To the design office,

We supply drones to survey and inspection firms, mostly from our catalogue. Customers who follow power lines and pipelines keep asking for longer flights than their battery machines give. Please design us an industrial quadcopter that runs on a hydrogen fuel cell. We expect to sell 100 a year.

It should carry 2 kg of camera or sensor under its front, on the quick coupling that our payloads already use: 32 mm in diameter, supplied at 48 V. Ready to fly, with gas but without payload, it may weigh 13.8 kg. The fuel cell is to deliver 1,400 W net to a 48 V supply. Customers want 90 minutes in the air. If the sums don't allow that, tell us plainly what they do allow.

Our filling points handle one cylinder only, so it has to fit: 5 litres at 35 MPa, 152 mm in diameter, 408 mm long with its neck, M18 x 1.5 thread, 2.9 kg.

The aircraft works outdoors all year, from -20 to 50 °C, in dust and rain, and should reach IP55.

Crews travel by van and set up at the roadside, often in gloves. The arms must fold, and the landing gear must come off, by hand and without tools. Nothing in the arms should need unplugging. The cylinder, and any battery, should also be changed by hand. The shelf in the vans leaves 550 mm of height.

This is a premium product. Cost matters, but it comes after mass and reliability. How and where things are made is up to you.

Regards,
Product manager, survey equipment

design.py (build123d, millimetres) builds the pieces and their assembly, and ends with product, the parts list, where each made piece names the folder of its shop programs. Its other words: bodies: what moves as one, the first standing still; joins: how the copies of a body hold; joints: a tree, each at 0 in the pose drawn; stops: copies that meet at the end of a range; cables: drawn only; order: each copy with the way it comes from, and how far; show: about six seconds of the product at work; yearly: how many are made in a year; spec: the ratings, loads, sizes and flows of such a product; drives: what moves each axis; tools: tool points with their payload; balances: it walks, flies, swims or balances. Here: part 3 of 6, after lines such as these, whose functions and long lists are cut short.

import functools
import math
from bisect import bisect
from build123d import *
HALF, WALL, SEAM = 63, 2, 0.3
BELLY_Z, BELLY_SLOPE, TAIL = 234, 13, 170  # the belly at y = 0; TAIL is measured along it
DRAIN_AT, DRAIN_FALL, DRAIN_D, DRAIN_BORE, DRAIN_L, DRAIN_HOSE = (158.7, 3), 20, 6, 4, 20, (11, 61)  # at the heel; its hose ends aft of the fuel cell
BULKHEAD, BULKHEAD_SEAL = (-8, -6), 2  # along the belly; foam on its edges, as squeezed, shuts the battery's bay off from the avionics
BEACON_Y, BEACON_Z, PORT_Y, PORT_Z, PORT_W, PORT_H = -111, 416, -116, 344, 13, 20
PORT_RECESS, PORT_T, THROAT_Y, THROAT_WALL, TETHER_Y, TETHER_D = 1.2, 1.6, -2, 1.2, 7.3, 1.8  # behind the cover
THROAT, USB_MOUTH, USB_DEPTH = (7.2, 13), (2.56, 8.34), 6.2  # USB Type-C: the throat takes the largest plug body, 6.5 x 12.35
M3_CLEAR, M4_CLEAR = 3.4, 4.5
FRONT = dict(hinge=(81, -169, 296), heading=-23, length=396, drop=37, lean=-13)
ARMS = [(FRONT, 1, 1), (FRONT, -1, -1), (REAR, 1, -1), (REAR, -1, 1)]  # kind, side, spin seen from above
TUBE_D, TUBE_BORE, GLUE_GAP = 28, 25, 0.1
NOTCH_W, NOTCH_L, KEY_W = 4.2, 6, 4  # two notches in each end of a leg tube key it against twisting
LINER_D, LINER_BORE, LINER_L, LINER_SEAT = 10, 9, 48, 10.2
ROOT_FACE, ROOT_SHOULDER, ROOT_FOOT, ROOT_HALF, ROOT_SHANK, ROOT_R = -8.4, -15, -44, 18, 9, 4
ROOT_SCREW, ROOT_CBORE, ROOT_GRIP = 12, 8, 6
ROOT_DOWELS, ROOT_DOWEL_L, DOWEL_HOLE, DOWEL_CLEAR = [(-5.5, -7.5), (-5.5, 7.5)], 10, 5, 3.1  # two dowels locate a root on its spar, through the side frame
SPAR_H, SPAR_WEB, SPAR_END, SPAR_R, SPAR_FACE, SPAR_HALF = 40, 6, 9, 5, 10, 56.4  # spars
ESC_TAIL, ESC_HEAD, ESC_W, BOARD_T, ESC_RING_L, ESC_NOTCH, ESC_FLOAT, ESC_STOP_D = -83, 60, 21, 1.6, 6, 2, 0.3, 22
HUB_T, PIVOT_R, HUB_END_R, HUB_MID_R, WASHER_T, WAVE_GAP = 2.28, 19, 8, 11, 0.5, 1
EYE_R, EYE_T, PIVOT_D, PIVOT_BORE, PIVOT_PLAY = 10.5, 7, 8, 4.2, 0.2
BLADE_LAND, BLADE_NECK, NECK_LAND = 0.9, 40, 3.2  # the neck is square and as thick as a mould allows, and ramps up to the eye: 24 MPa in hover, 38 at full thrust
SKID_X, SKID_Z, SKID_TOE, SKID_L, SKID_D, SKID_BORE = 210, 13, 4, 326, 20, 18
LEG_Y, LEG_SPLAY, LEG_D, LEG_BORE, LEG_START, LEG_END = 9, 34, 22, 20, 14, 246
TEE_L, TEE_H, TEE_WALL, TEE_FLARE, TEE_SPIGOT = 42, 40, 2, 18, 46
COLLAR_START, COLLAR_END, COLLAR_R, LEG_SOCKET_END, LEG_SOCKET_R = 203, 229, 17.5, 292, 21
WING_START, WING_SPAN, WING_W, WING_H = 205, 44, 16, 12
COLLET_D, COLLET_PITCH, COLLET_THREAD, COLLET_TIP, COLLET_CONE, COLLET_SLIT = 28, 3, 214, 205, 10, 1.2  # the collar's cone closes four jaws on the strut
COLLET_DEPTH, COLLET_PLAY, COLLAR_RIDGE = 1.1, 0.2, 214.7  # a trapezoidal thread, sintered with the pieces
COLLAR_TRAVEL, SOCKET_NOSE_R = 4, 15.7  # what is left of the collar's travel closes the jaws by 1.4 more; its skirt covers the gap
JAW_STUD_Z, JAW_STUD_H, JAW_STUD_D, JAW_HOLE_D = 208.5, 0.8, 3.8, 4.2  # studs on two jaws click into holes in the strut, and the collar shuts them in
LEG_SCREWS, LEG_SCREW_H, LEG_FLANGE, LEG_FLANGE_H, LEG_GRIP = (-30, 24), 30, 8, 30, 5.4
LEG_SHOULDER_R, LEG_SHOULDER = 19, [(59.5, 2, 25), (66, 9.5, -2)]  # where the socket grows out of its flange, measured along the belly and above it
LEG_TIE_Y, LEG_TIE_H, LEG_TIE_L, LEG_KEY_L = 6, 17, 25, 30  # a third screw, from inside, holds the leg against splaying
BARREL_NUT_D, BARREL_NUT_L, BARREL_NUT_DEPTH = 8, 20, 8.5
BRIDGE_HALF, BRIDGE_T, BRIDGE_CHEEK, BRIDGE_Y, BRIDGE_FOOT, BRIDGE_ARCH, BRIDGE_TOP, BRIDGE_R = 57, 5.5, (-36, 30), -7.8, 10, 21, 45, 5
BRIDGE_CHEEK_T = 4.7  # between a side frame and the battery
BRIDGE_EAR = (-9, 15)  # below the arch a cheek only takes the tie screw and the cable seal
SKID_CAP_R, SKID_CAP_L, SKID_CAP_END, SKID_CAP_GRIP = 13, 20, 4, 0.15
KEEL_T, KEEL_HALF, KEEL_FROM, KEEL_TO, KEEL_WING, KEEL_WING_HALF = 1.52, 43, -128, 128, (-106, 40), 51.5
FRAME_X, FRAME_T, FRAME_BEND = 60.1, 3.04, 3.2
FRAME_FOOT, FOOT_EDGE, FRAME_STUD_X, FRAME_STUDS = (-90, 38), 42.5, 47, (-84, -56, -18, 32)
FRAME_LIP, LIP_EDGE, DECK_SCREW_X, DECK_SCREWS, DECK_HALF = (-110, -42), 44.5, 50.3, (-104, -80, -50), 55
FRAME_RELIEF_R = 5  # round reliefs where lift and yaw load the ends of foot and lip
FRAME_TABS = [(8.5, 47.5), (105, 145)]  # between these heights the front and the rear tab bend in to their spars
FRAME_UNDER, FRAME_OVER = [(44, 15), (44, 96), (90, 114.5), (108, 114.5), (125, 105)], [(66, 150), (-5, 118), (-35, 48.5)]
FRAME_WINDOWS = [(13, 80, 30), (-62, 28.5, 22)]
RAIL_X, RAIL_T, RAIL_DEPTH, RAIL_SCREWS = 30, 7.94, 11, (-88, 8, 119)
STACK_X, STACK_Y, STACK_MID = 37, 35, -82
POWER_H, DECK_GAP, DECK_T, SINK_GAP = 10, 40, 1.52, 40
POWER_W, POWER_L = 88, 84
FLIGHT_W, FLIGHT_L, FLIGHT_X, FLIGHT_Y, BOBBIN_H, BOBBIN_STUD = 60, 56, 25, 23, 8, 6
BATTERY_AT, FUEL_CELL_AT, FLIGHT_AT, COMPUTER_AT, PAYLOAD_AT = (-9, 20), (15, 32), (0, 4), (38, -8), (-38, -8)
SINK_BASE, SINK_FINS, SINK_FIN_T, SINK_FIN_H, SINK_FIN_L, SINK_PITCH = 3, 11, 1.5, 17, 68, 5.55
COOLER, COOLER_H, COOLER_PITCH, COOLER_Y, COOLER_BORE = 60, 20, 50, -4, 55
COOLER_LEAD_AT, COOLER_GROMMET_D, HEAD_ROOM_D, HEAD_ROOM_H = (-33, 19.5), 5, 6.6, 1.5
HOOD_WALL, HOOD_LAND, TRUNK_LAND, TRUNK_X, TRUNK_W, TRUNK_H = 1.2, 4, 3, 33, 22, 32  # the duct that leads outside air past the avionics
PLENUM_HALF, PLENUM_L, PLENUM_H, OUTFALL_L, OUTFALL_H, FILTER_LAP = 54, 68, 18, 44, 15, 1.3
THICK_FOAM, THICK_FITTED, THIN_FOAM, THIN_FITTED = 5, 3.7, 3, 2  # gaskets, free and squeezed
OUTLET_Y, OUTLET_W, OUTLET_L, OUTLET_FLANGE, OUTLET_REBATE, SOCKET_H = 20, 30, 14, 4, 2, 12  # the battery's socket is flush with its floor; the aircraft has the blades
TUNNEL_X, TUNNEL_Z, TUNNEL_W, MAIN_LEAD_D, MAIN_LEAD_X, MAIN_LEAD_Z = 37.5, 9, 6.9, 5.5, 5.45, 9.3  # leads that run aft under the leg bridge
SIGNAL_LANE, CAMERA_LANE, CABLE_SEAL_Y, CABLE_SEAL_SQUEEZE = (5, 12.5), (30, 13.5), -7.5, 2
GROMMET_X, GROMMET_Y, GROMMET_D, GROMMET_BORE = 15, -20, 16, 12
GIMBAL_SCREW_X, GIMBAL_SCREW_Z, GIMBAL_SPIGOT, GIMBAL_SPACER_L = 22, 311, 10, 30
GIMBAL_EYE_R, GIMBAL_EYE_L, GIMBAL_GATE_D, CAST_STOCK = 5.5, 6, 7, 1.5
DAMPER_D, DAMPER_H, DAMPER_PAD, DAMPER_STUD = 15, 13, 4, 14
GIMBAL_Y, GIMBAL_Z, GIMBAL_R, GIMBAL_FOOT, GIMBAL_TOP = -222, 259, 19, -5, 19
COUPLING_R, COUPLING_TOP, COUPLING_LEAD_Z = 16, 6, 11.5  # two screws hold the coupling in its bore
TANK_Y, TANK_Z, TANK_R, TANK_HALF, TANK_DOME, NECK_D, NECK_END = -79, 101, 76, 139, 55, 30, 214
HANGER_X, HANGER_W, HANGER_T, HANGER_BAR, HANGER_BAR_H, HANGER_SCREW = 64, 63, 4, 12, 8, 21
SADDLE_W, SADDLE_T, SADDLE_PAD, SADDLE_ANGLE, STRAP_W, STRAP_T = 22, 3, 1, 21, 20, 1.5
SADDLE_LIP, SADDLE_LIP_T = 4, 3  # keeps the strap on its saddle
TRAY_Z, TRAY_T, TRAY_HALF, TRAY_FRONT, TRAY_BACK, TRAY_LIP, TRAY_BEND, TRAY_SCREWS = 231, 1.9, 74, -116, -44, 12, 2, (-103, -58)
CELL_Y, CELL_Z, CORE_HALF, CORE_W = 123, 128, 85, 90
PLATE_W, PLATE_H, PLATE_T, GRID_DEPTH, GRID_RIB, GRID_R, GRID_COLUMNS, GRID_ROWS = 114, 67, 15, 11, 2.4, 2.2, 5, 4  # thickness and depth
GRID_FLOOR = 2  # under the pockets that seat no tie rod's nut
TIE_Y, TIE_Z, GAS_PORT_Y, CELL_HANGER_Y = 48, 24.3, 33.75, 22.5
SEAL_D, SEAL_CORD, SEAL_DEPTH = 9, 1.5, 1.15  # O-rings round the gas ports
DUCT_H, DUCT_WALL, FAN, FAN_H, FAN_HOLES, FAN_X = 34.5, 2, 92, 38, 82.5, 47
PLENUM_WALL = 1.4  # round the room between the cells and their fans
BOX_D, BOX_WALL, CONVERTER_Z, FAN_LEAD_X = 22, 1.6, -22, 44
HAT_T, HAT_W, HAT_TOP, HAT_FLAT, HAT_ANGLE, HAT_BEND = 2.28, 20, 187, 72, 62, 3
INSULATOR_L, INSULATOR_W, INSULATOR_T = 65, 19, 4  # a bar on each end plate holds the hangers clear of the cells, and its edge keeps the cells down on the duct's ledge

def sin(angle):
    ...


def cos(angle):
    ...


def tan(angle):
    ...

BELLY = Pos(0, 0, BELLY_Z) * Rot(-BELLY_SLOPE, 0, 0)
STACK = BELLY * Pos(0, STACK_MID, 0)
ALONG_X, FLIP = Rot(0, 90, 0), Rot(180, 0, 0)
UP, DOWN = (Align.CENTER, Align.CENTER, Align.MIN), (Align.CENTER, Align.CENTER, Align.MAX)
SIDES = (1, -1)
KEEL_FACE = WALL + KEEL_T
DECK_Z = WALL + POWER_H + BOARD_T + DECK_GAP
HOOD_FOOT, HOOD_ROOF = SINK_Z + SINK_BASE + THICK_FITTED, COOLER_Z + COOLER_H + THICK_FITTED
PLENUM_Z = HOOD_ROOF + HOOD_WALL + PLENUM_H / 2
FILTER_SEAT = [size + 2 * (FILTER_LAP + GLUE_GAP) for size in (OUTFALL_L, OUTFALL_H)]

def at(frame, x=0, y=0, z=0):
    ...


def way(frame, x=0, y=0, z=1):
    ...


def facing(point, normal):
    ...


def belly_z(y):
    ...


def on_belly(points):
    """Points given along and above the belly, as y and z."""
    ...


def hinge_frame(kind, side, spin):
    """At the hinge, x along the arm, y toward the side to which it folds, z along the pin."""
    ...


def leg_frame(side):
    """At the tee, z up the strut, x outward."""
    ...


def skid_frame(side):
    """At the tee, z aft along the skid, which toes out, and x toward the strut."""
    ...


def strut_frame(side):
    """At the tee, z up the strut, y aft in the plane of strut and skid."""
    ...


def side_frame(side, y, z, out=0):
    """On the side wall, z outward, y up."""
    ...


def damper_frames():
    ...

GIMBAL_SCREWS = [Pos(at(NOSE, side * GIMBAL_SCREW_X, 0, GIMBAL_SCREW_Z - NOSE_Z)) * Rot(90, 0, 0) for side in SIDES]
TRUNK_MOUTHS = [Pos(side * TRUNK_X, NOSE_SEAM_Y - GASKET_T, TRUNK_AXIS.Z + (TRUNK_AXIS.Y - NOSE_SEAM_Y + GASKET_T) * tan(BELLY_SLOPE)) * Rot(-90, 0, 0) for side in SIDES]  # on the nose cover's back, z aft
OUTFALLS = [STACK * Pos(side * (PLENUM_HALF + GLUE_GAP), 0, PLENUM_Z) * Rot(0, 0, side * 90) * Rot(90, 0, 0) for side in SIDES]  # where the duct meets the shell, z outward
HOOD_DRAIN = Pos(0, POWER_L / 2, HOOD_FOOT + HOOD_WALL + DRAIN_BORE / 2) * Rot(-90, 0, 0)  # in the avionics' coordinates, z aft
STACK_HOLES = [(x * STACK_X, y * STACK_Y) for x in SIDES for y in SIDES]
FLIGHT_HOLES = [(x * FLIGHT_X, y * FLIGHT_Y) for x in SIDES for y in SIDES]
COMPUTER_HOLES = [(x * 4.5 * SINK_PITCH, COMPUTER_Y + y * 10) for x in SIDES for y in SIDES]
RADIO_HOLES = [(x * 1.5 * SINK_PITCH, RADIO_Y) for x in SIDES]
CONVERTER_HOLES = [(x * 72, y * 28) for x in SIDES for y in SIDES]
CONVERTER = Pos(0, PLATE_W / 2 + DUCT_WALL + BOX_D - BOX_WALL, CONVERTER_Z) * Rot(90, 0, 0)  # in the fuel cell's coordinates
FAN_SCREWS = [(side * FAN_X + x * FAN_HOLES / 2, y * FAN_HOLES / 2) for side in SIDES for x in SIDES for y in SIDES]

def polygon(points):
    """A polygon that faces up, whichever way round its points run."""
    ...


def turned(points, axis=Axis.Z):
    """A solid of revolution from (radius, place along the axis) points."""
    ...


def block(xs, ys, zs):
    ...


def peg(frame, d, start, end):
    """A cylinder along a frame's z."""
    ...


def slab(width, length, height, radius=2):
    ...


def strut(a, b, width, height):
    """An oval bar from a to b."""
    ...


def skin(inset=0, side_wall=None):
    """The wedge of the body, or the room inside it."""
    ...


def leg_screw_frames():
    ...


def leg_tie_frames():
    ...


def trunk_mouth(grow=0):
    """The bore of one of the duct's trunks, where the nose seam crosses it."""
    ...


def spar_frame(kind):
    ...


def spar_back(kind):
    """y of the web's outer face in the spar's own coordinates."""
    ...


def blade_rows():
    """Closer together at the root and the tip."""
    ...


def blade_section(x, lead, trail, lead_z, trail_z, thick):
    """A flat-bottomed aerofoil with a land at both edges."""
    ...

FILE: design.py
def make_blade_ccw():
    """Turns anticlockwise seen from above; the pivot is at the origin."""
    half = [(0, EYE_T / 2), (HUB_END_R, EYE_T / 2), (EYE_R - 0.1, NECK_LAND / 2 - 0.2)]
    with BuildPart() as part:
        add(Solid.make_loft([blade_section(*row) for row in blade_rows()]))
        add(turned([*half, (EYE_R, 0), *((r, -z) for r, z in half[::-1])]))
        Cylinder((PIVOT_D + PIVOT_PLAY) / 2, EYE_T, mode=Mode.SUBTRACT)
    return part.part


def make_blade_cw():
    with BuildPart() as part:
        add(mirror(make_blade_ccw(), Plane.XZ, mode=Mode.PRIVATE))
    return part.part


# ======== Legs
def collet_r(z):
    return LEG_D / 2 + 0.9 + (z - COLLET_TIP) * tan(COLLET_CONE)


def collet_ridge(first, turns, play=0):
    """The collar's thread from a height along the strut, one solid a turn; with play, the socket's groove."""
    inner, outer = COLLET_D / 2 - COLLET_DEPTH + COLLET_PLAY - play, COLLET_D / 2 + 0.5
    crest, root = 0.4 + play, 0.4 + play + (outer - inner) * tan(15)
    with BuildPart() as turn:
        with BuildSketch(Plane.XZ) as section:
            add(polygon([(inner, -crest), (outer, -root), (outer, root), (inner, crest)]))
        sweep(section.sketch, Edge.make_helix(COLLET_PITCH, COLLET_PITCH, inner), is_frenet=True)
    return [Pos(0, 0, first + k * COLLET_PITCH) * Rot(0, 0, 360 * first / COLLET_PITCH) * turn.part for k in range(turns)]


def barrel_nut_frame(side):
    """On the tie screw's axis, z aft along the belly."""
    return BELLY * Pos(side * (HALF + BARREL_NUT_DEPTH), LEG_TIE_Y, LEG_TIE_H) * Rot(-90, 0, 0)


def leg_key_frame(side):
    """z aft along the dowel that lies in the strut's notches."""
    return strut_frame(side) * Pos(0, 0, LEG_END - NOTCH_L / 2) * Rot(-90, 0, 0) * Pos(0, 0, -LEG_KEY_L / 2)

def leg_socket():
    """The left one, without its thread. It bolts through the hull's side to the frame, and wraps the chine; its nose is a collet for the strut."""
    leg = leg_frame(1)
    with BuildPart() as part:
        with BuildSketch(Plane(BELLY * side_frame(1, sum(LEG_SCREWS) / 2, LEG_SCREW_H))) as flange:
            RectangleRounded(LEG_SCREWS[1] - LEG_SCREWS[0] + 16, LEG_FLANGE_H, 6)
        extrude(flange.sketch, LEG_FLANGE)
        fillet(part.faces().sort_by(Axis.X)[-1].edges(), 3)
        add(leg * turned([(0, COLLET_TIP), (collet_r(COLLET_TIP), COLLET_TIP), (collet_r(COLLET_THREAD), COLLET_THREAD), (COLLET_D / 2, COLLET_THREAD), (COLLET_D / 2, COLLAR_END),
                          (SOCKET_NOSE_R, COLLAR_END), (SOCKET_NOSE_R, COLLAR_END + COLLAR_TRAVEL + 2), (LEG_SOCKET_R - 2.5, LEG_SOCKET_END - 25), (LEG_SOCKET_R, LEG_SOCKET_END), (0, LEG_SOCKET_END)]))
        top, foot = (Vector(at(BELLY, *point)) for point in LEG_SHOULDER)
        shoulder = facing(top, foot - top)
        add(shoulder * Solid.make_sphere(LEG_SHOULDER_R, angle2=0))
        add(shoulder * Solid.make_cone(LEG_SHOULDER_R, LEG_SHOULDER_R - 2, (foot - top).length))
        add(skin(), mode=Mode.SUBTRACT)
        add([peg(leg, LEG_D - 0.04, COLLAR_START, COLLET_THREAD), peg(leg, LEG_D + 2 * GLUE_GAP, COLLET_THREAD - 2, LEG_END), peg(leg, LEG_BORE - 4, LEG_END, LEG_END + 10)], mode=Mode.SUBTRACT)
        add([leg * Rot(0, 0, turn) * block((-30, 30), (-COLLET_SLIT / 2, COLLET_SLIT / 2), (COLLAR_START, COLLAR_END - 4)) for turn in (45, 135)], mode=Mode.SUBTRACT)
        stud = turned([(0, -JAW_STUD_H), (JAW_STUD_D / 2 - JAW_STUD_H, -JAW_STUD_H), (JAW_STUD_D / 2, 0), (JAW_STUD_D / 2, 0.5), (0, 0.5)])
        add([strut_frame(1) * Pos(0, 0, JAW_STUD_Z) * Rot(side * 90, 0, 0) * Pos(0, 0, LEG_D / 2) * stud for side in SIDES])
        add([cut for frame in leg_screw_frames()[:2] for cut in (peg(frame, M4_CLEAR, -1, LEG_GRIP), peg(frame, 8, LEG_GRIP, LEG_FLANGE + 2))], mode=Mode.SUBTRACT)
        add([peg(leg_key_frame(1), KEY_W + GLUE_GAP, 0, LEG_KEY_L + 5), peg(barrel_nut_frame(1), BARREL_NUT_D + 2 * GLUE_GAP, -BARREL_NUT_L / 2, 40),
             peg(leg_tie_frames()[0], M4_CLEAR, -1, BARREL_NUT_DEPTH + 7)], mode=Mode.SUBTRACT)
    return part.part


def threaded_socket(blank, side):
    with BuildPart() as part:
        add(blank)
        for groove in collet_ridge(COLLAR_RIDGE - 2.5 * COLLET_PITCH, 7, COLLET_PLAY):
            add(strut_frame(side) * groove, mode=Mode.SUBTRACT)
    return part.part


def make_left_leg_socket():
    return threaded_socket(leg_socket(), 1)


def make_right_leg_socket():
    return threaded_socket(mirror(leg_socket(), Plane.YZ), -1)


def make_leg_collar():
    """Twisted by its two wings; its cone does the clamping, well short of the socket's shoulder."""
    top, neck, bore, skirt = COLLAR_END + 1, COLLET_TIP - 1, COLLET_D / 2 + COLLET_PLAY, SOCKET_NOSE_R + 0.3
    cone_top, floor = COLLET_THREAD - COLLAR_TRAVEL, COLLAR_END - COLLAR_TRAVEL
    with BuildPart() as part:
        with BuildSketch(Plane.XY.offset(WING_START)) as wings:
            SlotOverall(WING_SPAN, WING_W, rotation=90)
        extrude(wings.sketch, WING_H)
        add(turned([(0, COLLAR_START), (COLLAR_R - 2.5, COLLAR_START), (COLLAR_R, COLLAR_START + 2.5), (COLLAR_R, top), (0, top)]))
        add(turned([(0, COLLAR_START), (collet_r(neck), COLLAR_START), (collet_r(neck), neck), (collet_r(cone_top), cone_top), (bore, cone_top), (bore, floor), (skirt, floor), (skirt, top), (0, top)]),
            mode=Mode.SUBTRACT)
        for ridge in collet_ridge(COLLAR_RIDGE, 3):
            add(Pos(0, 0, -1.25 * COLLET_PLAY) * ridge)  # on its loaded flank
    return part.part


BRIDGE_TAPS = [side_frame(side, y, LEG_SCREW_H, BRIDGE_HALF - HALF) * FLIP for side in SIDES for y in LEG_SCREWS]
BRIDGE_TIES = [side_frame(side, LEG_TIE_Y, LEG_TIE_H, BRIDGE_HALF - BRIDGE_CHEEK_T - HALF) for side in SIDES]
SUNK_HEAD = 9


def bridge_cheeks(ends):
    with BuildSketch() as outline:
        with Locations(*[(side * (BRIDGE_HALF - BRIDGE_CHEEK_T / 2), sum(ends) / 2) for side in SIDES]):
            Rectangle(BRIDGE_CHEEK_T, ends[1] - ends[0])
    return outline.sketch


def bridge_outline():
    with BuildSketch() as outline:
        add(bridge_cheeks(BRIDGE_CHEEK))
        with Locations((0, BRIDGE_Y)):
            Rectangle(2 * BRIDGE_HALF, BRIDGE_T, align=(Align.CENTER, Align.MIN))
        fillet(outline.vertices().filter_by_position(Axis.Y, BRIDGE_Y - 1, BRIDGE_Y + BRIDGE_T + 1), BRIDGE_R)
    return outline.sketch


def make_leg_bridge():
    """Joins the side frames, carries the bending from one leg to the other and guides the battery's front"""
    with BuildPart() as part:
        extrude(Plane.XY.offset(BRIDGE_FOOT) * bridge_cheeks(BRIDGE_EAR), BRIDGE_ARCH - BRIDGE_FOOT)
        extrude(Plane.XY.offset(BRIDGE_ARCH) * bridge_outline(), BRIDGE_TOP - BRIDGE_ARCH)
        add([peg(frame, 4, 0, BRIDGE_CHEEK_T) for frame in BRIDGE_TAPS], mode=Mode.SUBTRACT)
        add([frame * turned([(0, 0), (SUNK_HEAD / 2, 0), (M4_CLEAR / 2, (SUNK_HEAD - M4_CLEAR) / 2), (M4_CLEAR / 2, BRIDGE_CHEEK_T), (0, BRIDGE_CHEEK_T)]) for frame in BRIDGE_TIES], mode=Mode.SUBTRACT)
    return part.part


def make_skid_tee():
    """z along the skid. The branch is solid under the strut and flares fore and aft; the strut is bonded inside and out."""
    branch = skid_frame(1).inverse() * strut_frame(1)
    r, socket = SKID_D / 2 + TEE_WALL + 0.5, LEG_D / 2 + TEE_WALL
    with BuildPart() as part:
        for z, across_skid, along_skid in ((2, r - 0.5, TEE_FLARE + 1), (LEG_START - 2, socket + 0.1, TEE_FLARE - 1), (LEG_START + 10, socket + 0.1, socket + 0.2)):
            with BuildSketch(Plane(branch).offset(z)):
                Ellipse(across_skid, along_skid)
        loft(ruled=True)
        add(turned([(0, -TEE_L / 2), (r - 0.8, -TEE_L / 2), (r, 1 - TEE_L / 2), (r + 0.3, 0), (r, TEE_L / 2 - 1), (r - 0.8, TEE_L / 2), (0, TEE_L / 2)]))
        add(branch * turned([(0, LEG_START), (socket, LEG_START), (socket, TEE_H - 1), (LEG_D / 2 + 1.2, TEE_H), (0, TEE_H)]))
        add([peg(Pos(), SKID_D + 2 * GLUE_GAP, -TEE_L, TEE_L), peg(branch, LEG_D + 2 * GLUE_GAP, LEG_START, TEE_H)], mode=Mode.SUBTRACT)
        spigot = LEG_BORE / 2 - GLUE_GAP
        add(branch * turned([(0, LEG_START), (spigot, LEG_START), (spigot, TEE_SPIGOT - 1), (spigot - 1, TEE_SPIGOT), (0, TEE_SPIGOT)]))
        add(branch * block((-KEY_W / 2, KEY_W / 2), (-socket + 1, socket - 1), (LEG_START, LEG_START + NOTCH_L - 0.5)))
        add([peg(branch, 3, LEG_START - 3, TEE_SPIGOT), peg(branch * Pos(0, 0, LEG_START - 2) * Rot(0, -90, 0), 2, 0, LEG_D)], mode=Mode.SUBTRACT)  # drain
    return part.part


def make_skid_cap():
    """z = 0 at the end of the skid tube, the cap's mouth toward -z."""
    r, mouth = SKID_CAP_R, SKID_CAP_END - SKID_CAP_L
    ribs = [point for z in (-10, -5) for point in ((r, z - 1), (r - 0.6, z - 0.4), (r - 0.6, z + 0.4), (r, z + 1))]
    with BuildPart() as part:
        add(turned([(0, 0), (SKID_D / 2 - SKID_CAP_GRIP, 0), (SKID_D / 2 - SKID_CAP_GRIP, mouth), (r - 1, mouth), (r, mouth + 2), *ribs, (r, SKID_CAP_END - 3), (r - 2.5, SKID_CAP_END - 0.6), (0, SKID_CAP_END)]))
    return part.part


# ======== Gimbal mount: cast in sand
GIMBAL_FEET = [Pos(frame.position.X, spar_frame(FRONT).position.Y + spar_back(FRONT), frame.position.Z) * Rot(90, 0, 0) for frame in GIMBAL_SCREWS]
GIMBAL_EYES = [frame * Pos(0, 0, GIMBAL_SPACER_L) for frame in GIMBAL_FEET]
GIMBAL_HUB = Pos(0, GIMBAL_Y, GIMBAL_Z)
BRACKET_PADS, PLATE_PADS = ([frame * Pos(0, 0, side * (DAMPER_H + DAMPER_PAD) / 2) for frame in damper_frames()] for side in SIDES)
COUPLING_SCREWS = [GIMBAL_HUB * Rot(0, side * 90, 0) * Pos(0, 0, GIMBAL_R) for side in SIDES]
COUPLING_LEAD = GIMBAL_HUB * Pos(0, 0, COUPLING_LEAD_Z) * Rot(-90, 0, 0)


def bracket_struts():
    """From, to, width and height."""
    roots = [Vector(at(eye, side * 5, -5, GIMBAL_EYE_L / 2)) for eye, side in zip(GIMBAL_EYES, SIDES)]
    forks = [root + (pad.position - root) * 0.6 for root, pad in zip(roots, BRACKET_PADS)]
    return [*((root, pad.position, 6, 8) for root, pad in zip(roots, BRACKET_PADS)), *((fork, pad.position, 5, 7) for fork, pad in zip(forks, BRACKET_PADS[2:])), (*roots, 5, 5.5), (*forks, 4.5, 5)]


def plate_struts():
    knees = [(GIMBAL_HUB.position + pad.position) / 2 + Vector(0, 0, 6) for pad in PLATE_PADS]
    roots = [GIMBAL_HUB.position + Vector(knee.X, knee.Y - GIMBAL_Y).normalized() * COUPLING_R * 0.75 + Vector(0, 0, 3) for knee in knees]
    return [*((root, knee, 6, 7) for root, knee in zip(roots, knees)), *((knee, pad.position, 5.5, 6.5) for knee, pad in zip(knees, PLATE_PADS))]


def bent_strut(root, end):
    """Two struts as one, mitred at their knee."""
    first, second = ((b - a).normalized() for a, b, _, _ in (root, end))
    with BuildPart() as part:
        for point, along, (_, _, width, height) in ((root[0], first, root), (root[1], first + second, root), (end[1], second, end)):
            with BuildSketch(Plane(point, x_dir=along.cross(Vector(0, 0, 1)), z_dir=along)):
                Ellipse(width / 2, height / 2)
        loft(ruled=True)
    return part.part


def truss(struts, pads):
    """Struts, with a pad for a damper at each end."""
    half, r = DAMPER_PAD / 2, DAMPER_D / 2
    with BuildPart() as part:
        add(struts)
        add([pad * turned([(0, -half), (r - 0.5, -half), (r + 1, 0), (r - 0.5, half), (0, half)]) for pad in pads])
        for pad in pads:
            add([pad * turn * turned([(0, half), (r - 1.5, half), (r + 4, half + 7), (0, half + 7)]) for turn in (Pos(), FLIP)], mode=Mode.SUBTRACT)
    return part.part


def bracket_casting():
    struts = bracket_struts()
    with BuildPart() as part:
        add(truss([*(strut(*bar) for bar in struts), *(Pos(bar[0]) * Solid.make_sphere(4.3) for bar in struts[:2])], BRACKET_PADS))
        for eye in GIMBAL_EYES:
            add(eye * turned([(0, -CAST_STOCK - 0.3), (GIMBAL_EYE_R - 0.5, -CAST_STOCK), (GIMBAL_EYE_R, -1), (GIMBAL_EYE_R, GIMBAL_EYE_L), (3, GIMBAL_EYE_L + 2), (0, GIMBAL_EYE_L + 2.2)]))
            add(Pos(at(eye, 0, 0, GIMBAL_EYE_L / 2 - 0.5)) * Solid.make_cone(GIMBAL_GATE_D / 2 + 0.3, GIMBAL_GATE_D / 2, GIMBAL_EYE_R + 0.5))
    return part.part


def make_gimbal_bracket():
    """Two struts from the eyes to the front dampers, braced, with a branch back to each rear damper."""
    with BuildPart() as part:
        add(bracket_casting())
        add([cut for eye in GIMBAL_EYES for cut in (peg(eye, 25, -5, 0), peg(eye, M3_CLEAR, 0, GIMBAL_EYE_L), peg(eye, 6.2, GIMBAL_EYE_L, 20))], mode=Mode.SUBTRACT)
        add([peg(pad, M3_CLEAR, -DAMPER_PAD, DAMPER_PAD) for pad in BRACKET_PADS], mode=Mode.SUBTRACT)
    return part.part


def hub_room():
    """As cast."""
    foot, r = GIMBAL_FOOT - CAST_STOCK, COUPLING_R - CAST_STOCK
    return GIMBAL_HUB * turned([(0, foot), (r, foot), (r - 0.4, COUPLING_TOP - CAST_STOCK), (10, COUPLING_TOP - CAST_STOCK), (9.5, GIMBAL_TOP - 4), (0, GIMBAL_TOP - 4)])


def plate_casting():
    struts, foot = plate_struts(), GIMBAL_FOOT - CAST_STOCK
    with BuildPart() as part:
        add(truss([bent_strut(*pair) for pair in zip(struts, struts[4:])], PLATE_PADS))
        add(GIMBAL_HUB * turned([(0, foot), (GIMBAL_R + 0.1, foot), (GIMBAL_R - 0.3, 9), (GIMBAL_R - 4.6, 12), (GIMBAL_R - 5, GIMBAL_TOP - 2), (GIMBAL_R - 7, GIMBAL_TOP), (0, GIMBAL_TOP)]))
        add(hub_room(), mode=Mode.SUBTRACT)
    return part.part


def make_gimbal_plate():
    """Hangs under the four dampers and holds the payload's quick coupling."""
    with BuildPart() as part:
        add(plate_casting())
        add([peg(GIMBAL_HUB, 2 * GIMBAL_R + 2, GIMBAL_FOOT - 3, GIMBAL_FOOT), peg(GIMBAL_HUB, 2 * COUPLING_R, GIMBAL_FOOT, COUPLING_TOP), peg(COUPLING_LEAD, 6, 0, GIMBAL_R + 1)], mode=Mode.SUBTRACT)
        add([peg(frame, M3_CLEAR, -DAMPER_PAD, DAMPER_PAD) for frame in PLATE_PADS + COUPLING_SCREWS], mode=Mode.SUBTRACT)
    return part.part


# ======== Frame and avionics
def strip(points, thickness, radius):
    """The section of a bent sheet whose middle runs through the points; radius is that inside the bends."""
    def side(shift):
        normals = [(Vector(b) - Vector(a)).normalized().rotate(Axis.Z, 90) for a, b in zip(points, points[1:])]
        mitres = [normals[0], *((a + b) / (1 + a.dot(b)) for a, b in zip(normals, normals[1:])), normals[-1]]
        return [Vector(p) + m * shift for p, m in zip(points, mitres)]

    left, right = side(thickness / 2), side(-thickness / 2)
    with BuildSketch() as section:
        add(polygon([(p.X, p.Y) for p in left + right[::-1]]))
        for k in range(1, len(points) - 1):
            turns_left = (left[k] - left[k - 1]).cross(left[k + 1] - left[k]).Z > 0
            for corner, inside in ((left[k], turns_left), (right[k], not turns_left)):
                fillet(section.vertices().sort_by_distance(corner)[0], radius + thickness * (not inside))
    return section.sketch


CLINCH_HOLE, STANDOFF_HOLE, OUTLET_EAR, OUTLET_POST = 5.4, 4.2, 24, 6
KEEL_WINDOWS = [(STACK_MID, 40, 56), (GROMMET_Y - 2, 70, 30), (76, 62, 62)]  # y, width, length
KEEL_HOLES = [*((side * RAIL_X, y, CLINCH_HOLE) for side in SIDES for y in RAIL_SCREWS), *((x, STACK_MID + y, STANDOFF_HOLE) for x, y in STACK_HOLES),
              *((side * OUTLET_EAR, OUTLET_Y, STANDOFF_HOLE) for side in SIDES), *((side * FRAME_STUD_X, y, 3) for side in SIDES for y in FRAME_STUDS)]


def keel_outline():
    with BuildSketch() as outline:
        with Locations((0, (KEEL_FROM + KEEL_TO) / 2)):
            RectangleRounded(2 * KEEL_HALF, KEEL_TO - KEEL_FROM, 4)
        with Locations((0, sum(KEEL_WING) / 2)):
            RectangleRounded(2 * KEEL_WING_HALF, KEEL_WING[1] - KEEL_WING[0], 4)
        for y, width, length in KEEL_WINDOWS:
            with Locations((0, y)):
                RectangleRounded(width, length, 8, mode=Mode.SUBTRACT)
        for x, y, d in KEEL_HOLES:
            with Locations((x, y)):
                Circle(d / 2, mode=Mode.SUBTRACT)
    return outline.sketch


def make_keel():
    """The frame's floor: it backs the belly where the rails bolt on, and carries the avionics and the plug for the battery."""
    with BuildPart() as part:
        extrude(Plane.XY.offset(WALL) * keel_outline(), KEEL_T)
    return part.part


FRAME_FACE = BELLY * Location(Plane((-FRAME_X, 0, 0), x_dir=(0, 1, 0), z_dir=(1, 0, 0)))  # the right side frame's outer face: x along the belly, y above it, z inward


def setback(angle):
    return (FRAME_BEND + FRAME_T) * tan(angle / 2)


def frame_lip(ends, height, reach, turn):
    """A square flange: its place on the corner line with y away from the web, its angle, and its corners along and beyond that line."""
    half = (ends[1] - ends[0]) / 2
    return Pos(sum(ends) / 2, height, 0) * Rot(0, 0, turn), 90, [(-half, setback(90)), (-half, reach), (half, reach), (half, setback(90))]


def frame_tab(arm, heights):
    """The flange that lies between an arm root's foot and its spar, in the same terms."""
    foot = FRAME_FACE.inverse() * hinge_frame(*arm) * Pos(ROOT_FOOT, 0, 0)
    normal = Vector(way(foot, 1, 0, 0))
    angle, away = normal.get_angle(Vector(0, 0, -1)), Vector(normal.X, normal.Y).normalized()
    along = away.cross(Vector(0, 0, 1))
    corner = foot.position - (away / tan(angle) + Vector(0, 0, 1)) * foot.position.Z
    line = Location(Plane(corner, x_dir=along, z_dir=(0, 0, 1)))
    start, end = sorted((height - corner.Y) / along.Y for height in heights)
    tip = sorted(at((line * Rot(angle, 0, 0)).inverse() * foot, 0, -SPAR_FACE, z)[:2] for z in (-ROOT_HALF - 1, ROOT_HALF + 1))
    return line, angle, [(start, setback(angle)), *tip, (end, setback(angle))]


FRAME_FLANGES = [frame_tab(ARMS[1], FRAME_TABS[0]), frame_lip(FRAME_FOOT, KEEL_FACE, FRAME_X - FOOT_EDGE, 180), frame_tab(ARMS[3], FRAME_TABS[1]), frame_lip(FRAME_LIP, DECK_Z, FRAME_X - LIP_EDGE, 0)]
FRAME_HOLES = [*((FRAME_FACE.inverse() * hinge_frame(*arm) * Pos(ROOT_FOOT, y, z) * Rot(0, -90, 0), d) for arm in ARMS[1::2]
                 for y, z, d in ((0, 0, LINER_SEAT), (0, -ROOT_SCREW, M4_CLEAR), (0, ROOT_SCREW, M4_CLEAR), *((y, z, DOWEL_CLEAR) for y, z in ROOT_DOWELS))),
               *((Pos(y, DECK_Z, FRAME_X - DECK_SCREW_X) * Rot(90, 0, 0), STANDOFF_HOLE) for y in DECK_SCREWS),
               *((Pos(y, KEEL_FACE, FRAME_X - FRAME_STUD_X) * Rot(-90, 0, 0), M3_CLEAR) for y in FRAME_STUDS), (Pos(LEG_TIE_Y, LEG_TIE_H, 0), M4_CLEAR)]  # drilled after bending, along z


def frame_web():
    front, foot, rear, lip = ([at(line, u, -setback(angle))[:2] for u, _ in (corners[-1], corners[0])] for line, angle, corners in FRAME_FLANGES)
    with BuildSketch() as web:
        add(polygon([*front, *foot, *FRAME_UNDER, *rear, *FRAME_OVER, *lip]))
        fillet([web.vertices().sort_by_distance((*corner, 0))[0] for corner in FRAME_UNDER[1:] + FRAME_OVER], 8)
        with Locations(*[(y + beyond * FRAME_RELIEF_R, z) for (y, z), beyond in ((foot[0], -1), (lip[0], 1), (lip[1], -1))]):
            Circle(FRAME_RELIEF_R, mode=Mode.SUBTRACT)
        for y, z, d in (*FRAME_WINDOWS, *((y, LEG_SCREW_H, M4_CLEAR) for y in LEG_SCREWS)):
            with Locations((y, z)):
                Circle(d / 2, mode=Mode.SUBTRACT)
    return web.sketch


def frame_flange(k):
    corners = FRAME_FLANGES[k][2]
    with BuildSketch() as flange:
        add(polygon(corners))
        fillet([flange.vertices().sort_by_distance((*corner, 0))[0] for corner in corners[1:3]], 3)
    return flange.sketch


def make_right_side_frame():
    """Carries the lift from both spars to the leg bridge and the keel; with keel and deck it closes a box against torsion. z = 0 is its outer face."""
    with BuildPart() as part:
        extrude(frame_web(), FRAME_T)
        for k, (line, angle, corners) in enumerate(FRAME_FLANGES):
            start, end, root = corners[0][0], corners[-1][0], line * Pos(0, -setback(angle), 0)
            with BuildSketch(Plane(root * Rot(90, 0, 0))) as edge:
                with Locations((start, 0)):
                    Rectangle(end - start, FRAME_T, align=Align.MIN)
            revolve(edge.sketch, Axis(at(root, 0, 0, FRAME_T + FRAME_BEND), way(line, 1, 0, 0)), angle)
            extrude(Plane(line * Rot(angle, 0, 0)) * frame_flange(k), FRAME_T)
        add([peg(frame, d, -1, FRAME_T + 1) for frame, d in FRAME_HOLES], mode=Mode.SUBTRACT)
    return part.part


def make_left_side_frame():
    with BuildPart() as part:
        add(mirror(make_right_side_frame(), Plane.YZ, mode=Mode.PRIVATE))
    return part.part


DECK_HOLES = [(side * DECK_SCREW_X, y - STACK_MID) for side in SIDES for y in DECK_SCREWS]


def deck_outline():
    with BuildSketch() as outline:
        RectangleRounded(2 * DECK_HALF, POWER_L, 5)
        RectangleRounded(38, 34, 6, mode=Mode.SUBTRACT)
        with Locations(COMPUTER_AT):
            RectangleRounded(11, 16, 5, mode=Mode.SUBTRACT)
        with Locations(*STACK_HOLES, *FLIGHT_HOLES, *DECK_HOLES):
            Circle(M3_CLEAR / 2, mode=Mode.SUBTRACT)
    return outline.sketch


def make_avionics_deck():
    with BuildPart() as part:
        extrude(deck_outline(), DECK_T)
    return part.part


COOLER_HOLES = [(x * COOLER_PITCH / 2, COOLER_Y + y * COOLER_PITCH / 2) for x in SIDES for y in SIDES]
SINK_TAPS = COOLER_HOLES + COMPUTER_HOLES + RADIO_HOLES


def sink_section():
    """The corners of the extruded section: x across, z up."""
    fins = [((k - (SINK_FINS - 1) / 2) * SINK_PITCH + dx * SINK_FIN_T / 2, SINK_BASE + dz * SINK_FIN_H) for k in range(SINK_FINS) for dx, dz in ((-1, 0), (-1, 1), (1, 1), (1, 0))]
    return [(-POWER_W / 2, 0), (-POWER_W / 2, SINK_BASE), *fins, (POWER_W / 2, SINK_BASE), (POWER_W / 2, 0)]


def make_heat_sink():
    """Its base is the floor of the cooling duct, whose gasket lies where the fins are cut back; the screws through it are sealed with thread lock."""
    with BuildPart() as part:
        extrude(Plane.XZ * polygon(sink_section()), POWER_L / 2, both=True)
        add([block((-POWER_W, POWER_W), sorted((side * SINK_FIN_L / 2, side * POWER_L)), (SINK_BASE, SINK_BASE + SINK_FIN_H)) for side in SIDES], mode=Mode.SUBTRACT)
        add([peg(Pos(x, y, 0), d, 0, SINK_BASE) for holes, d in ((STACK_HOLES, M3_CLEAR), (SINK_TAPS, 3), ([COOLER_LEAD_AT], COOLER_GROMMET_D)) for x, y in holes], mode=Mode.SUBTRACT)
    return part.part


def make_cooling_duct():
    """Two trunks bring the air from the grilles to a hood over the heat sink; it enters the fins at both ends, and the fan blows it through the plenum to both exhausts.
    None of it reaches the boards. At 3 L/s the sink runs about 27 K over the outside air, and the bay about 10."""
    mouths, gap = [STACK.inverse() * frame for frame in TRUNK_MOUTHS], THIN_FITTED

    def rooms(inset):
        boxes = [((-POWER_W / 2, POWER_W / 2), (-POWER_L / 2, POWER_L / 2), (HOOD_FOOT, HOOD_ROOF + HOOD_WALL)),
                 ((-PLENUM_HALF, PLENUM_HALF), (-PLENUM_L / 2, PLENUM_L / 2), (HOOD_ROOF, PLENUM_Z + PLENUM_H / 2 + HOOD_WALL)),
                 *(((side * TRUNK_X - TRUNK_W / 2, side * TRUNK_X + TRUNK_W / 2), (-POWER_W - 10, 0), (HOOD_FOOT, HOOD_FOOT + TRUNK_H)) for side in SIDES)]
        return [block(*((low + inset, high - inset) for low, high in sides)) for sides in boxes]

    with BuildPart() as part:
        add(rooms(0))
        add(mouths[0] * block((-2 * HALF, 2 * HALF), (-HALF, HALF), (-HALF, gap)), mode=Mode.SUBTRACT)
        for mouth in mouths:
            extrude(Plane(mouth).offset(gap) * trunk_mouth(TRUNK_LAND), HOOD_WALL)
        add(peg(HOOD_DRAIN, DRAIN_BORE + 2 * HOOD_WALL, -HOOD_WALL, BULKHEAD[1] + 0.5 - STACK_MID - POWER_L / 2))
        add(rooms(HOOD_WALL), mode=Mode.SUBTRACT)
        for diameter, height, mode in ((HEAD_ROOM_D + 2 * HOOD_WALL, HEAD_ROOM_H + HOOD_WALL, Mode.ADD), (HEAD_ROOM_D, HEAD_ROOM_H, Mode.SUBTRACT)):  # room over the fan's screws
            add([peg(Pos(x, y, HOOD_ROOF), diameter, 0, height) for x, y in COOLER_HOLES], mode=mode)
        with Locations((0, 0, HOOD_FOOT)):
            Box(POWER_W - 2 * HOOD_LAND, POWER_L - 2 * HOOD_LAND, 2 * HOOD_WALL, align=UP, mode=Mode.SUBTRACT)
        add([peg(Pos(0, COOLER_Y, HOOD_ROOF), COOLER_BORE, -1, HOOD_WALL + 1), peg(HOOD_DRAIN, DRAIN_BORE, -HOOD_WALL - 0.5, POWER_L)], mode=Mode.SUBTRACT)
        add([STACK.inverse() * frame * Pos(0, 0, -3) * slab(*FILTER_SEAT, 4, 1) for frame in OUTFALLS], mode=Mode.SUBTRACT)  # the exhaust filters are changed through these and the fan's bore
    return part.part


def frame_outline(width, length, land):
    with BuildSketch() as outline:
        RectangleRounded(width, length, 1)
        RectangleRounded(width - 2 * land, length - 2 * land, 0.5, mode=Mode.SUBTRACT)
    return outline.sketch


def hood_gasket_outline():
    return frame_outline(POWER_W, POWER_L, HOOD_LAND)


def trunk_gasket_outline():
    size = trunk_mouth(TRUNK_LAND).bounding_box().size
    return frame_outline(size.X, size.Y, TRUNK_LAND)


def plug_gasket_outline():
    return frame_outline(OUTLET_W + 2 * OUTLET_FLANGE - 1, OUTLET_L + 2 * OUTLET_FLANGE - 1, OUTLET_FLANGE)


def fan_gasket_outline():
    """Its corners stay clear of the fan's screws."""
    with BuildSketch() as outline:
        Circle(COOLER / 2 + 2)
        Rectangle(COOLER, COOLER, mode=Mode.INTERSECT)
        Circle(COOLER_BORE / 2, mode=Mode.SUBTRACT)
    return outline.sketch


THIN_LEADS = [(*SIGNAL_LANE, 2.5), *((side * CAMERA_LANE[0], CAMERA_LANE[1], 1.6) for side in SIDES)]


def cable_seal_outline():
    """Seen from the front: it fills the arch of the leg bridge, with a hole for each rear arm's bundle and for each other lead."""
    foot, cheek = KEEL_FACE + FRAME_T, BRIDGE_HALF - BRIDGE_CHEEK_T
    right = [(FOOT_EDGE, KEEL_FACE), (FOOT_EDGE, foot), (BRIDGE_HALF - FRAME_BEND, foot), (BRIDGE_HALF - 0.9, foot + 0.9), (BRIDGE_HALF, BRIDGE_FOOT), (cheek, BRIDGE_FOOT), (cheek, BRIDGE_ARCH + CABLE_SEAL_SQUEEZE)]
    with BuildSketch() as outline:
        add(polygon([*right, *((-x, z) for x, z in right[::-1])]))
        for side in SIDES:
            with Locations((side * TUNNEL_X, TUNNEL_Z)):
                RectangleRounded(TUNNEL_W, TUNNEL_W, 1.7, mode=Mode.SUBTRACT)
            with Locations((BATTERY_AT[0] + side * MAIN_LEAD_X, MAIN_LEAD_Z)):
                Circle(MAIN_LEAD_D / 2, mode=Mode.SUBTRACT)
        for x, z, d in THIN_LEADS:
            with Locations((x, z)):
                Circle(d / 2, mode=Mode.SUBTRACT)
    return outline.sketch


def foam(outline, thickness):
    """Closed-cell and self-adhesive, at its free thickness."""
    with BuildPart() as part:
        extrude(outline, thickness)
    return part.part


def make_hood_gasket():
    return foam(hood_gasket_outline(), THICK_FOAM)


def make_fan_gasket():
    return foam(fan_gasket_outline(), THICK_FOAM)


def make_trunk_gasket():
    return foam(trunk_gasket_outline(), THIN_FOAM)


def make_plug_gasket():
    return foam(plug_gasket_outline(), THIN_FOAM)


def make_cable_seal():
    return foam(cable_seal_outline(), THICK_FOAM)


def circuit_board(width, length, holes, middle=0):
    with BuildPart() as part:
        with BuildSketch():
            with Locations((middle, 0)):
                Rectangle(width, length)
            if holes:
                with Locations(*holes):
                    Circle(1.6, mode=Mode.SUBTRACT)
        extrude(amount=BOARD_T)
    return part.part


def make_power_board():
    return circuit_board(POWER_W, POWER_L, STACK_HOLES)


def make_flight_controller():
    return circuit_board(FLIGHT_W, FLIGHT_L, FLIGHT_HOLES)


def make_motor_controller():
    return circuit_board(ESC_HEAD - ESC_TAIL, ESC_W, [], (ESC_HEAD + ESC_TAIL) / 2)


PORT_SQUEEZE, PORT_PLUG, TETHER_L, PORT_TRAVEL = 0.4, 2.5, 14, 7.5

def make_port_cover():
    """A flange that lies on the ledge at z = 0, a plug, and a tether with a bead."""
    r = TETHER_D / 2
    with BuildPart() as part:
        add(slab(PORT_W, PORT_H, PORT_T))
        add(Pos(0, THROAT_Y, -PORT_PLUG) * slab(THROAT[0] + PORT_SQUEEZE, THROAT[1] + PORT_SQUEEZE, PORT_PLUG, 2.2))
        chamfer(part.faces().sort_by(Axis.Z)[0].edges(), 0.5)
        add(Pos(0, TETHER_Y, 0) * turned([(0, 0), (r, 0), (r, 3 - TETHER_L), (r + 0.5, 2.5 - TETHER_L), (r - 0.2, -TETHER_L), (0, -TETHER_L)]))
    return part.part


# ======== Cradle
HAT_YS = (CELL_Y - CELL_HANGER_Y, CELL_Y + CELL_HANGER_Y)
RAIL_TAPS = [*((y, TRAY_Z + TRAY_T) for y in TRAY_SCREWS), *((y, HAT_TOP) for y in HAT_YS)]
RAIL_TAP, RAIL_DRILL = 7, 9.5


def rail_outline():
    """Side view: the belly's slope above, level seats for the tray and the fuel cell's hangers below."""
    under = lambda y: (y, belly_z(y) - RAIL_DEPTH / cos(BELLY_SLOPE))
    floor, front = TRAY_Z + TRAY_T, TRAY_FRONT + 6
    notch = on_belly([(RAIL_SCREWS[0] - 6, -RAIL_DEPTH), (RAIL_SCREWS[0] + 6, -RAIL_DEPTH)])
    meet = (BELLY_Z - RAIL_DEPTH / cos(BELLY_SLOPE) - floor) / tan(BELLY_SLOPE)
    a, b = HAT_YS
    points = [(front, belly_z(front)), (front, floor), (notch[0][0] - 4, floor), *notch, (notch[1][0], floor), (meet, floor), under(a - 14), (a - 7, HAT_TOP), (a + 7, HAT_TOP), under(a + 7),
              under(b - 14), (b - 12, HAT_TOP), (b + 8, HAT_TOP), (b + 8, belly_z(b + 8))]
    with BuildSketch() as outline:
        add(polygon(points))
    return outline.sketch


def make_belly_rail():
    with BuildPart() as part:
        extrude(Plane.YZ * rail_outline(), RAIL_T / 2, both=True)
        add([peg(BELLY * Pos(0, y, 0), M4_CLEAR, -RAIL_DEPTH, 0) for y in RAIL_SCREWS], mode=Mode.SUBTRACT)
        add([Pos(0, y, z) * tapped_hole(4, 3.3, RAIL_TAP, RAIL_DRILL) for y, z in RAIL_TAPS], mode=Mode.SUBTRACT)
    return part.part


def tapped_hole(d, core, thread, depth):
    """A blind tapped hole along +z, with the drill's point."""
    return turned([(0, 0), (d / 2, 0), (d / 2, thread), (core / 2, thread), (core / 2, depth), (0, depth + 0.3 * core)])


TRAY_HOLES = [*((side * RAIL_X, y) for side in SIDES for y in TRAY_SCREWS), *((side * HANGER_X, TANK_Y + k * HANGER_SCREW) for side in SIDES for k in SIDES)]
TRAY_CORNER, TRAY_WINDOW = 6, (40, 48)


def make_cradle_tray():
    """z = 0 at its underside."""
    x, y, z = TRAY_HALF - TRAY_T / 2, TRAY_FRONT + TRAY_T / 2, TRAY_T / 2
    with BuildPart() as part:
        extrude(Plane.XZ.offset(-TRAY_BACK) * strip([(-x, TRAY_LIP), (-x, z), (x, z), (x, TRAY_LIP)], TRAY_T, TRAY_BEND), TRAY_BACK - TRAY_FRONT - TRAY_CORNER)
        extrude(Plane.YZ * strip([(y, TRAY_LIP), (y, z), (TRAY_FRONT + 10, z)], TRAY_T, TRAY_BEND), TRAY_HALF - TRAY_CORNER, both=True)
        with BuildSketch() as holes:
            with Locations(*TRAY_HOLES):
                Circle(M4_CLEAR / 2)
            with Locations((0, TANK_Y)):
                RectangleRounded(*TRAY_WINDOW, 8)
        extrude(holes.sketch, TRAY_T, mode=Mode.SUBTRACT)
    return part.part


SADDLE_R = TANK_R + SADDLE_PAD + SADDLE_T
HANGER_TOP = TRAY_Z - TANK_Z


def sector(inner, outer, angle, middle=90):
    with BuildSketch() as outline:
        Circle(outer)
        Circle(inner, mode=Mode.SUBTRACT)
        add(polygon([(0, 0), *((2 * outer * cos(middle + k * angle), 2 * outer * sin(middle + k * angle)) for k in (-1, 0, 1))]), mode=Mode.INTERSECT)
    return outline.sketch


def hanger_outline():
    with BuildSketch() as outline:
        with Locations((0, HANGER_TOP)):
            Rectangle(HANGER_W, HANGER_TOP - 40, align=(Align.CENTER, Align.MAX))
        Circle(TANK_R + SADDLE_PAD, mode=Mode.SUBTRACT)
        fillet(outline.vertices().group_by(Axis.Y)[0], 1.5)
    return outline.sketch


def make_cylinder_hanger():
    """Origin on the cylinder's axis, z = 0 at the outer face. The strap runs over the saddle, between plate and lip, and draws the cylinder up into it."""
    with BuildPart() as part:
        extrude(hanger_outline(), HANGER_T)
        extrude(sector(TANK_R + SADDLE_PAD, SADDLE_R, SADDLE_ANGLE), HANGER_T + SADDLE_W)
        extrude(Plane.XY.offset(HANGER_T + SADDLE_W) * sector(TANK_R + SADDLE_PAD, SADDLE_R + SADDLE_LIP, SADDLE_ANGLE), SADDLE_LIP_T)
        with Locations((0, HANGER_TOP, 0)):
            Box(HANGER_W, HANGER_BAR_H, HANGER_BAR, align=(Align.CENTER, Align.MAX, Align.MIN))
        add([Pos(side * HANGER_SCREW, HANGER_TOP, HANGER_BAR / 2) * Rot(90, 0, 0) * peg(Pos(), 4, 0, HANGER_BAR_H) for side in SIDES], mode=Mode.SUBTRACT)
    return part.part


def make_strap_shoe():
    """Guards the cylinder's underside and carries the strap."""
    with BuildPart() as part:
        with BuildSketch() as crescent:
            with Locations((0, -TANK_R + 33)):
                Circle(45)
            Circle(TANK_R, mode=Mode.SUBTRACT)
        extrude(crescent.sketch, HANGER_T)
        with BuildSketch() as opening:
            with Locations((0, -TANK_R + 33)):
                Circle(45 - SADDLE_T)
            Circle(SADDLE_R + 0.5, mode=Mode.SUBTRACT)
            fillet(opening.vertices(), 0.8)
        extrude(opening.sketch, HANGER_T, mode=Mode.SUBTRACT)
        extrude(sector(TANK_R, SADDLE_R, SADDLE_ANGLE, -90), HANGER_T + SADDLE_W)
        extrude(Plane.XY.offset(HANGER_T + SADDLE_W) * sector(TANK_R, SADDLE_R + SADDLE_LIP, SADDLE_ANGLE, -90), SADDLE_LIP_T)
    return part.part


# ======== Fuel cell; origin at the middle of the stack
def grid_pockets():
    pitch_x, pitch_y = (PLATE_W - GRID_RIB) / GRID_COLUMNS, (PLATE_H - GRID_RIB) / GRID_ROWS
    with BuildSketch() as pockets:
        with GridLocations(pitch_x, pitch_y, GRID_COLUMNS, GRID_ROWS):
            Rectangle(pitch_x - GRID_RIB, pitch_y - GRID_RIB)
        for side in SIDES:
            with Locations((side * GAS_PORT_Y, 0)):
                Circle(5, mode=Mode.SUBTRACT)
            with Locations((side * (GAS_PORT_Y + PLATE_W / 2) / 2, 0)):
                Rectangle(PLATE_W / 2 - GAS_PORT_Y, 5.5, mode=Mode.SUBTRACT)
            with Locations((side * CELL_HANGER_Y, PLATE_H / 2 - 3)):
                SlotOverall(14, 6, rotation=90, mode=Mode.SUBTRACT)
        fillet(pockets.vertices().filter_by(lambda v: abs(v.Y) > PLATE_H / 2 - GRID_RIB - 0.1 or abs(v.Y) < PLATE_H / 2 - 10), GRID_R)
    return pockets.sketch


PLATE_TAPS = [*(Pos(side * PLATE_W / 2, 0, PLATE_T / 2) * Rot(0, -side * 90, 0) for side in SIDES), *(Pos(side * CELL_HANGER_Y, PLATE_H / 2, PLATE_T / 2) * Rot(90, 0, 0) for side in SIDES)]
TIE_HOLES = [(x * TIE_Y, y * TIE_Z) for x in SIDES for y in SIDES]
PLATE_TAP, PLATE_DRILL = 7, 8.3


def deep_pockets():
    return Sketch([face for face in grid_pockets().faces() if not any(face.is_inside((x, y, 0)) for x, y in TIE_HOLES)])


def make_end_plate():
    """z = 0 against the cells."""
    with BuildPart() as part:
        Box(PLATE_W, PLATE_H, PLATE_T, align=UP)
        extrude(Plane.XY.offset(PLATE_T) * grid_pockets(), -GRID_DEPTH, mode=Mode.SUBTRACT)
        extrude(Plane.XY.offset(PLATE_T) * deep_pockets(), GRID_FLOOR - PLATE_T, mode=Mode.SUBTRACT)
        add([peg(Pos(x, y, 0), M4_CLEAR, 0, PLATE_T) for x, y in TIE_HOLES], mode=Mode.SUBTRACT)
        add([peg(Pos(side * GAS_PORT_Y, 0, 0), 5, 0, PLATE_T) for side in SIDES], mode=Mode.SUBTRACT)  # M5 gas ports
        add([peg(Pos(side * GAS_PORT_Y, 0, 0), SEAL_D, 0, SEAL_DEPTH) for side in SIDES], mode=Mode.SUBTRACT)
        add([frame * tapped_hole(3, 2.5, PLATE_TAP, PLATE_DRILL) for frame in PLATE_TAPS], mode=Mode.SUBTRACT)
    return part.part


STACK_HALF, DUCT_HALF, DUCT_FLOOR = CORE_HALF + PLATE_T, PLATE_W / 2 + DUCT_WALL, -PLATE_H / 2 - DUCT_H
PLATE_SCREW_X = CORE_HALF + PLATE_T / 2


def make_air_duct():
    """The stack sits between its walls; the fans draw air down through the cells."""
    deck, room = -PLATE_H / 2, DUCT_HALF - PLENUM_WALL
    with BuildPart() as part:
        with BuildSketch(Plane.YZ) as section:
            add(polygon([(-DUCT_HALF, -deck), (-DUCT_HALF, deck - 4), (-FAN / 2 - 3, DUCT_FLOOR), (DUCT_HALF, DUCT_FLOOR), (DUCT_HALF, -deck)]))
        extrude(section.sketch, STACK_HALF, both=True)
        with BuildSketch(Plane.YZ) as plenum:
            add(polygon([(-room, deck - DUCT_WALL), (-room, deck - 4), (-FAN / 2 - 2, DUCT_FLOOR + DUCT_WALL), (room, DUCT_FLOOR + DUCT_WALL), (room, deck - DUCT_WALL)]))
        extrude(plenum.sketch, STACK_HALF - PLENUM_WALL, both=True, mode=Mode.SUBTRACT)
        add([block((-120, 120), (-PLATE_W / 2 - 0.1, PLATE_W / 2 + 0.1), (deck, 50)), block((2 - CORE_HALF, CORE_HALF - 2), (2 - CORE_W / 2, CORE_W / 2 - 2), (deck - 5, 0))], mode=Mode.SUBTRACT)
        with Locations(*[(0, side * (CORE_W / 2 + 1.1), deck) for side in SIDES]):  # lips that locate and seal the cells
            Box(2 * CORE_HALF - 2, 2, 4, align=UP)
        add([peg(Pos(x, y, DUCT_FLOOR), 10, 0, 9) for x, y in FAN_SCREWS])
        add([peg(Pos(x, y, DUCT_FLOOR), 5, 0, 8) for x, y in FAN_SCREWS], mode=Mode.SUBTRACT)
        add([peg(Pos(side * FAN_X, 0, DUCT_FLOOR), FAN - 4, 0, DUCT_WALL) for side in SIDES], mode=Mode.SUBTRACT)
        add([peg(Pos(side * PLATE_SCREW_X, 0, 0) * Rot(90, 0, 0), M3_CLEAR, -70, 70) for side in SIDES], mode=Mode.SUBTRACT)
        with Locations(*[(side * FAN_X, PLATE_W / 2, DUCT_FLOOR + 6.5) for side in SIDES]):  # the fans also draw air down through the converter's box
            Box(50, 3 * DUCT_WALL, 6, mode=Mode.SUBTRACT)
    return part.part


BOX_LEAD_D, BOX_LEAD_Y, BOX_FOOT = 12, DUCT_HALF + 10, 2


def make_converter_box():
    """Open toward the duct; a notch at each end takes its screw."""
    back, top = DUCT_HALF + BOX_D, PLATE_H / 2
    with BuildPart() as part:
        add(block((-STACK_HALF, STACK_HALF), (DUCT_HALF, back), (DUCT_FLOOR, top)))
        add(block((BOX_WALL - STACK_HALF, STACK_HALF - BOX_WALL), (DUCT_HALF, back - BOX_WALL), (DUCT_FLOOR + BOX_WALL, top - BOX_WALL)), mode=Mode.SUBTRACT)
        for side in SIDES:
            add(block(sorted((side * (STACK_HALF - 12), side * STACK_HALF)), (DUCT_HALF, back), (-6.5, 6.5)))
            add(block(sorted((side * (STACK_HALF - 10), side * STACK_HALF)), (back - 10, back), (-5, 5)), mode=Mode.SUBTRACT)
            screw = Pos(side * PLATE_SCREW_X, DUCT_HALF, 0) * Rot(-90, 0, 0)
            add([peg(screw, M3_CLEAR, 0, BOX_D), peg(screw, 6, BOX_FOOT, BOX_D)], mode=Mode.SUBTRACT)
            add(block(sorted((side * (STACK_HALF - 0.4), side * STACK_HALF)), (DUCT_HALF, back), (-top - 0.4, 0.4 - top)), mode=Mode.SUBTRACT)  # seam, level with the end plate's foot
            with Locations(*[(side * x, BOX_LEAD_Y, top) for x in range(20, 90, 8)], (side * FAN_LEAD_X, BOX_LEAD_Y, DUCT_FLOOR)):  # air inlets above, a drain for each fan's leads below
                Box(3, 12, 6, mode=Mode.SUBTRACT)
        with BuildSketch(Plane((0, BOX_LEAD_Y, top))) as leads:
            SlotOverall(32, BOX_LEAD_D)
        extrude(leads.sketch, -3, mode=Mode.SUBTRACT)
        add([peg(CONVERTER * Pos(x, y, 0), M3_CLEAR, -BOX_WALL, 0) for x, y in CONVERTER_HOLES], mode=Mode.SUBTRACT)
    return part.part


def make_hanger_insulator():
    with BuildPart() as part:
        Box(INSULATOR_W, INSULATOR_L, INSULATOR_T, align=UP)
        add([peg(Pos(0, side * CELL_HANGER_Y, 0), M3_CLEAR, 0, INSULATOR_T) for side in SIDES], mode=Mode.SUBTRACT)
    return part.part


HAT_FOOT = CELL_Z + PLATE_H / 2 + INSULATOR_T
HAT_RISE = HAT_TOP - HAT_FOOT - HAT_T


def make_cell_hanger():
    """z = 0 under its feet."""
    knee = HAT_FLAT + HAT_RISE / tan(HAT_ANGLE)
    right = [(HAT_FLAT, HAT_RISE + HAT_T / 2), (knee, HAT_T / 2), (STACK_HALF + 2, HAT_T / 2)]
    with BuildPart() as part:
        extrude(Plane.XZ * strip([*((-x, z) for x, z in right[::-1]), *right], HAT_T, HAT_BEND), HAT_W / 2, both=True)
        add([peg(Pos(side * x, 0, 0), d, 0, 40) for side in SIDES for x, d in ((RAIL_X, M4_CLEAR), (PLATE_SCREW_X, M3_CLEAR))], mode=Mode.SUBTRACT)
    return part.part


# ======== Bought parts
def tube(outside, bore, length):
    return turned([(bore / 2, 0), (outside / 2, 0), (outside / 2, length), (bore / 2, length)])


def leg_tube():
    length = LEG_END - LEG_START
    notches = [block((-NOTCH_W / 2, NOTCH_W / 2), (-LEG_D, LEG_D), (z, z + NOTCH_L)) for z in (0, length - NOTCH_L)]
    return tube(LEG_D, LEG_BORE, length) - [*notches, peg(Pos(0, 0, JAW_STUD_Z - LEG_START) * Rot(90, 0, 0), JAW_HOLE_D, -LEG_D, LEG_D)]
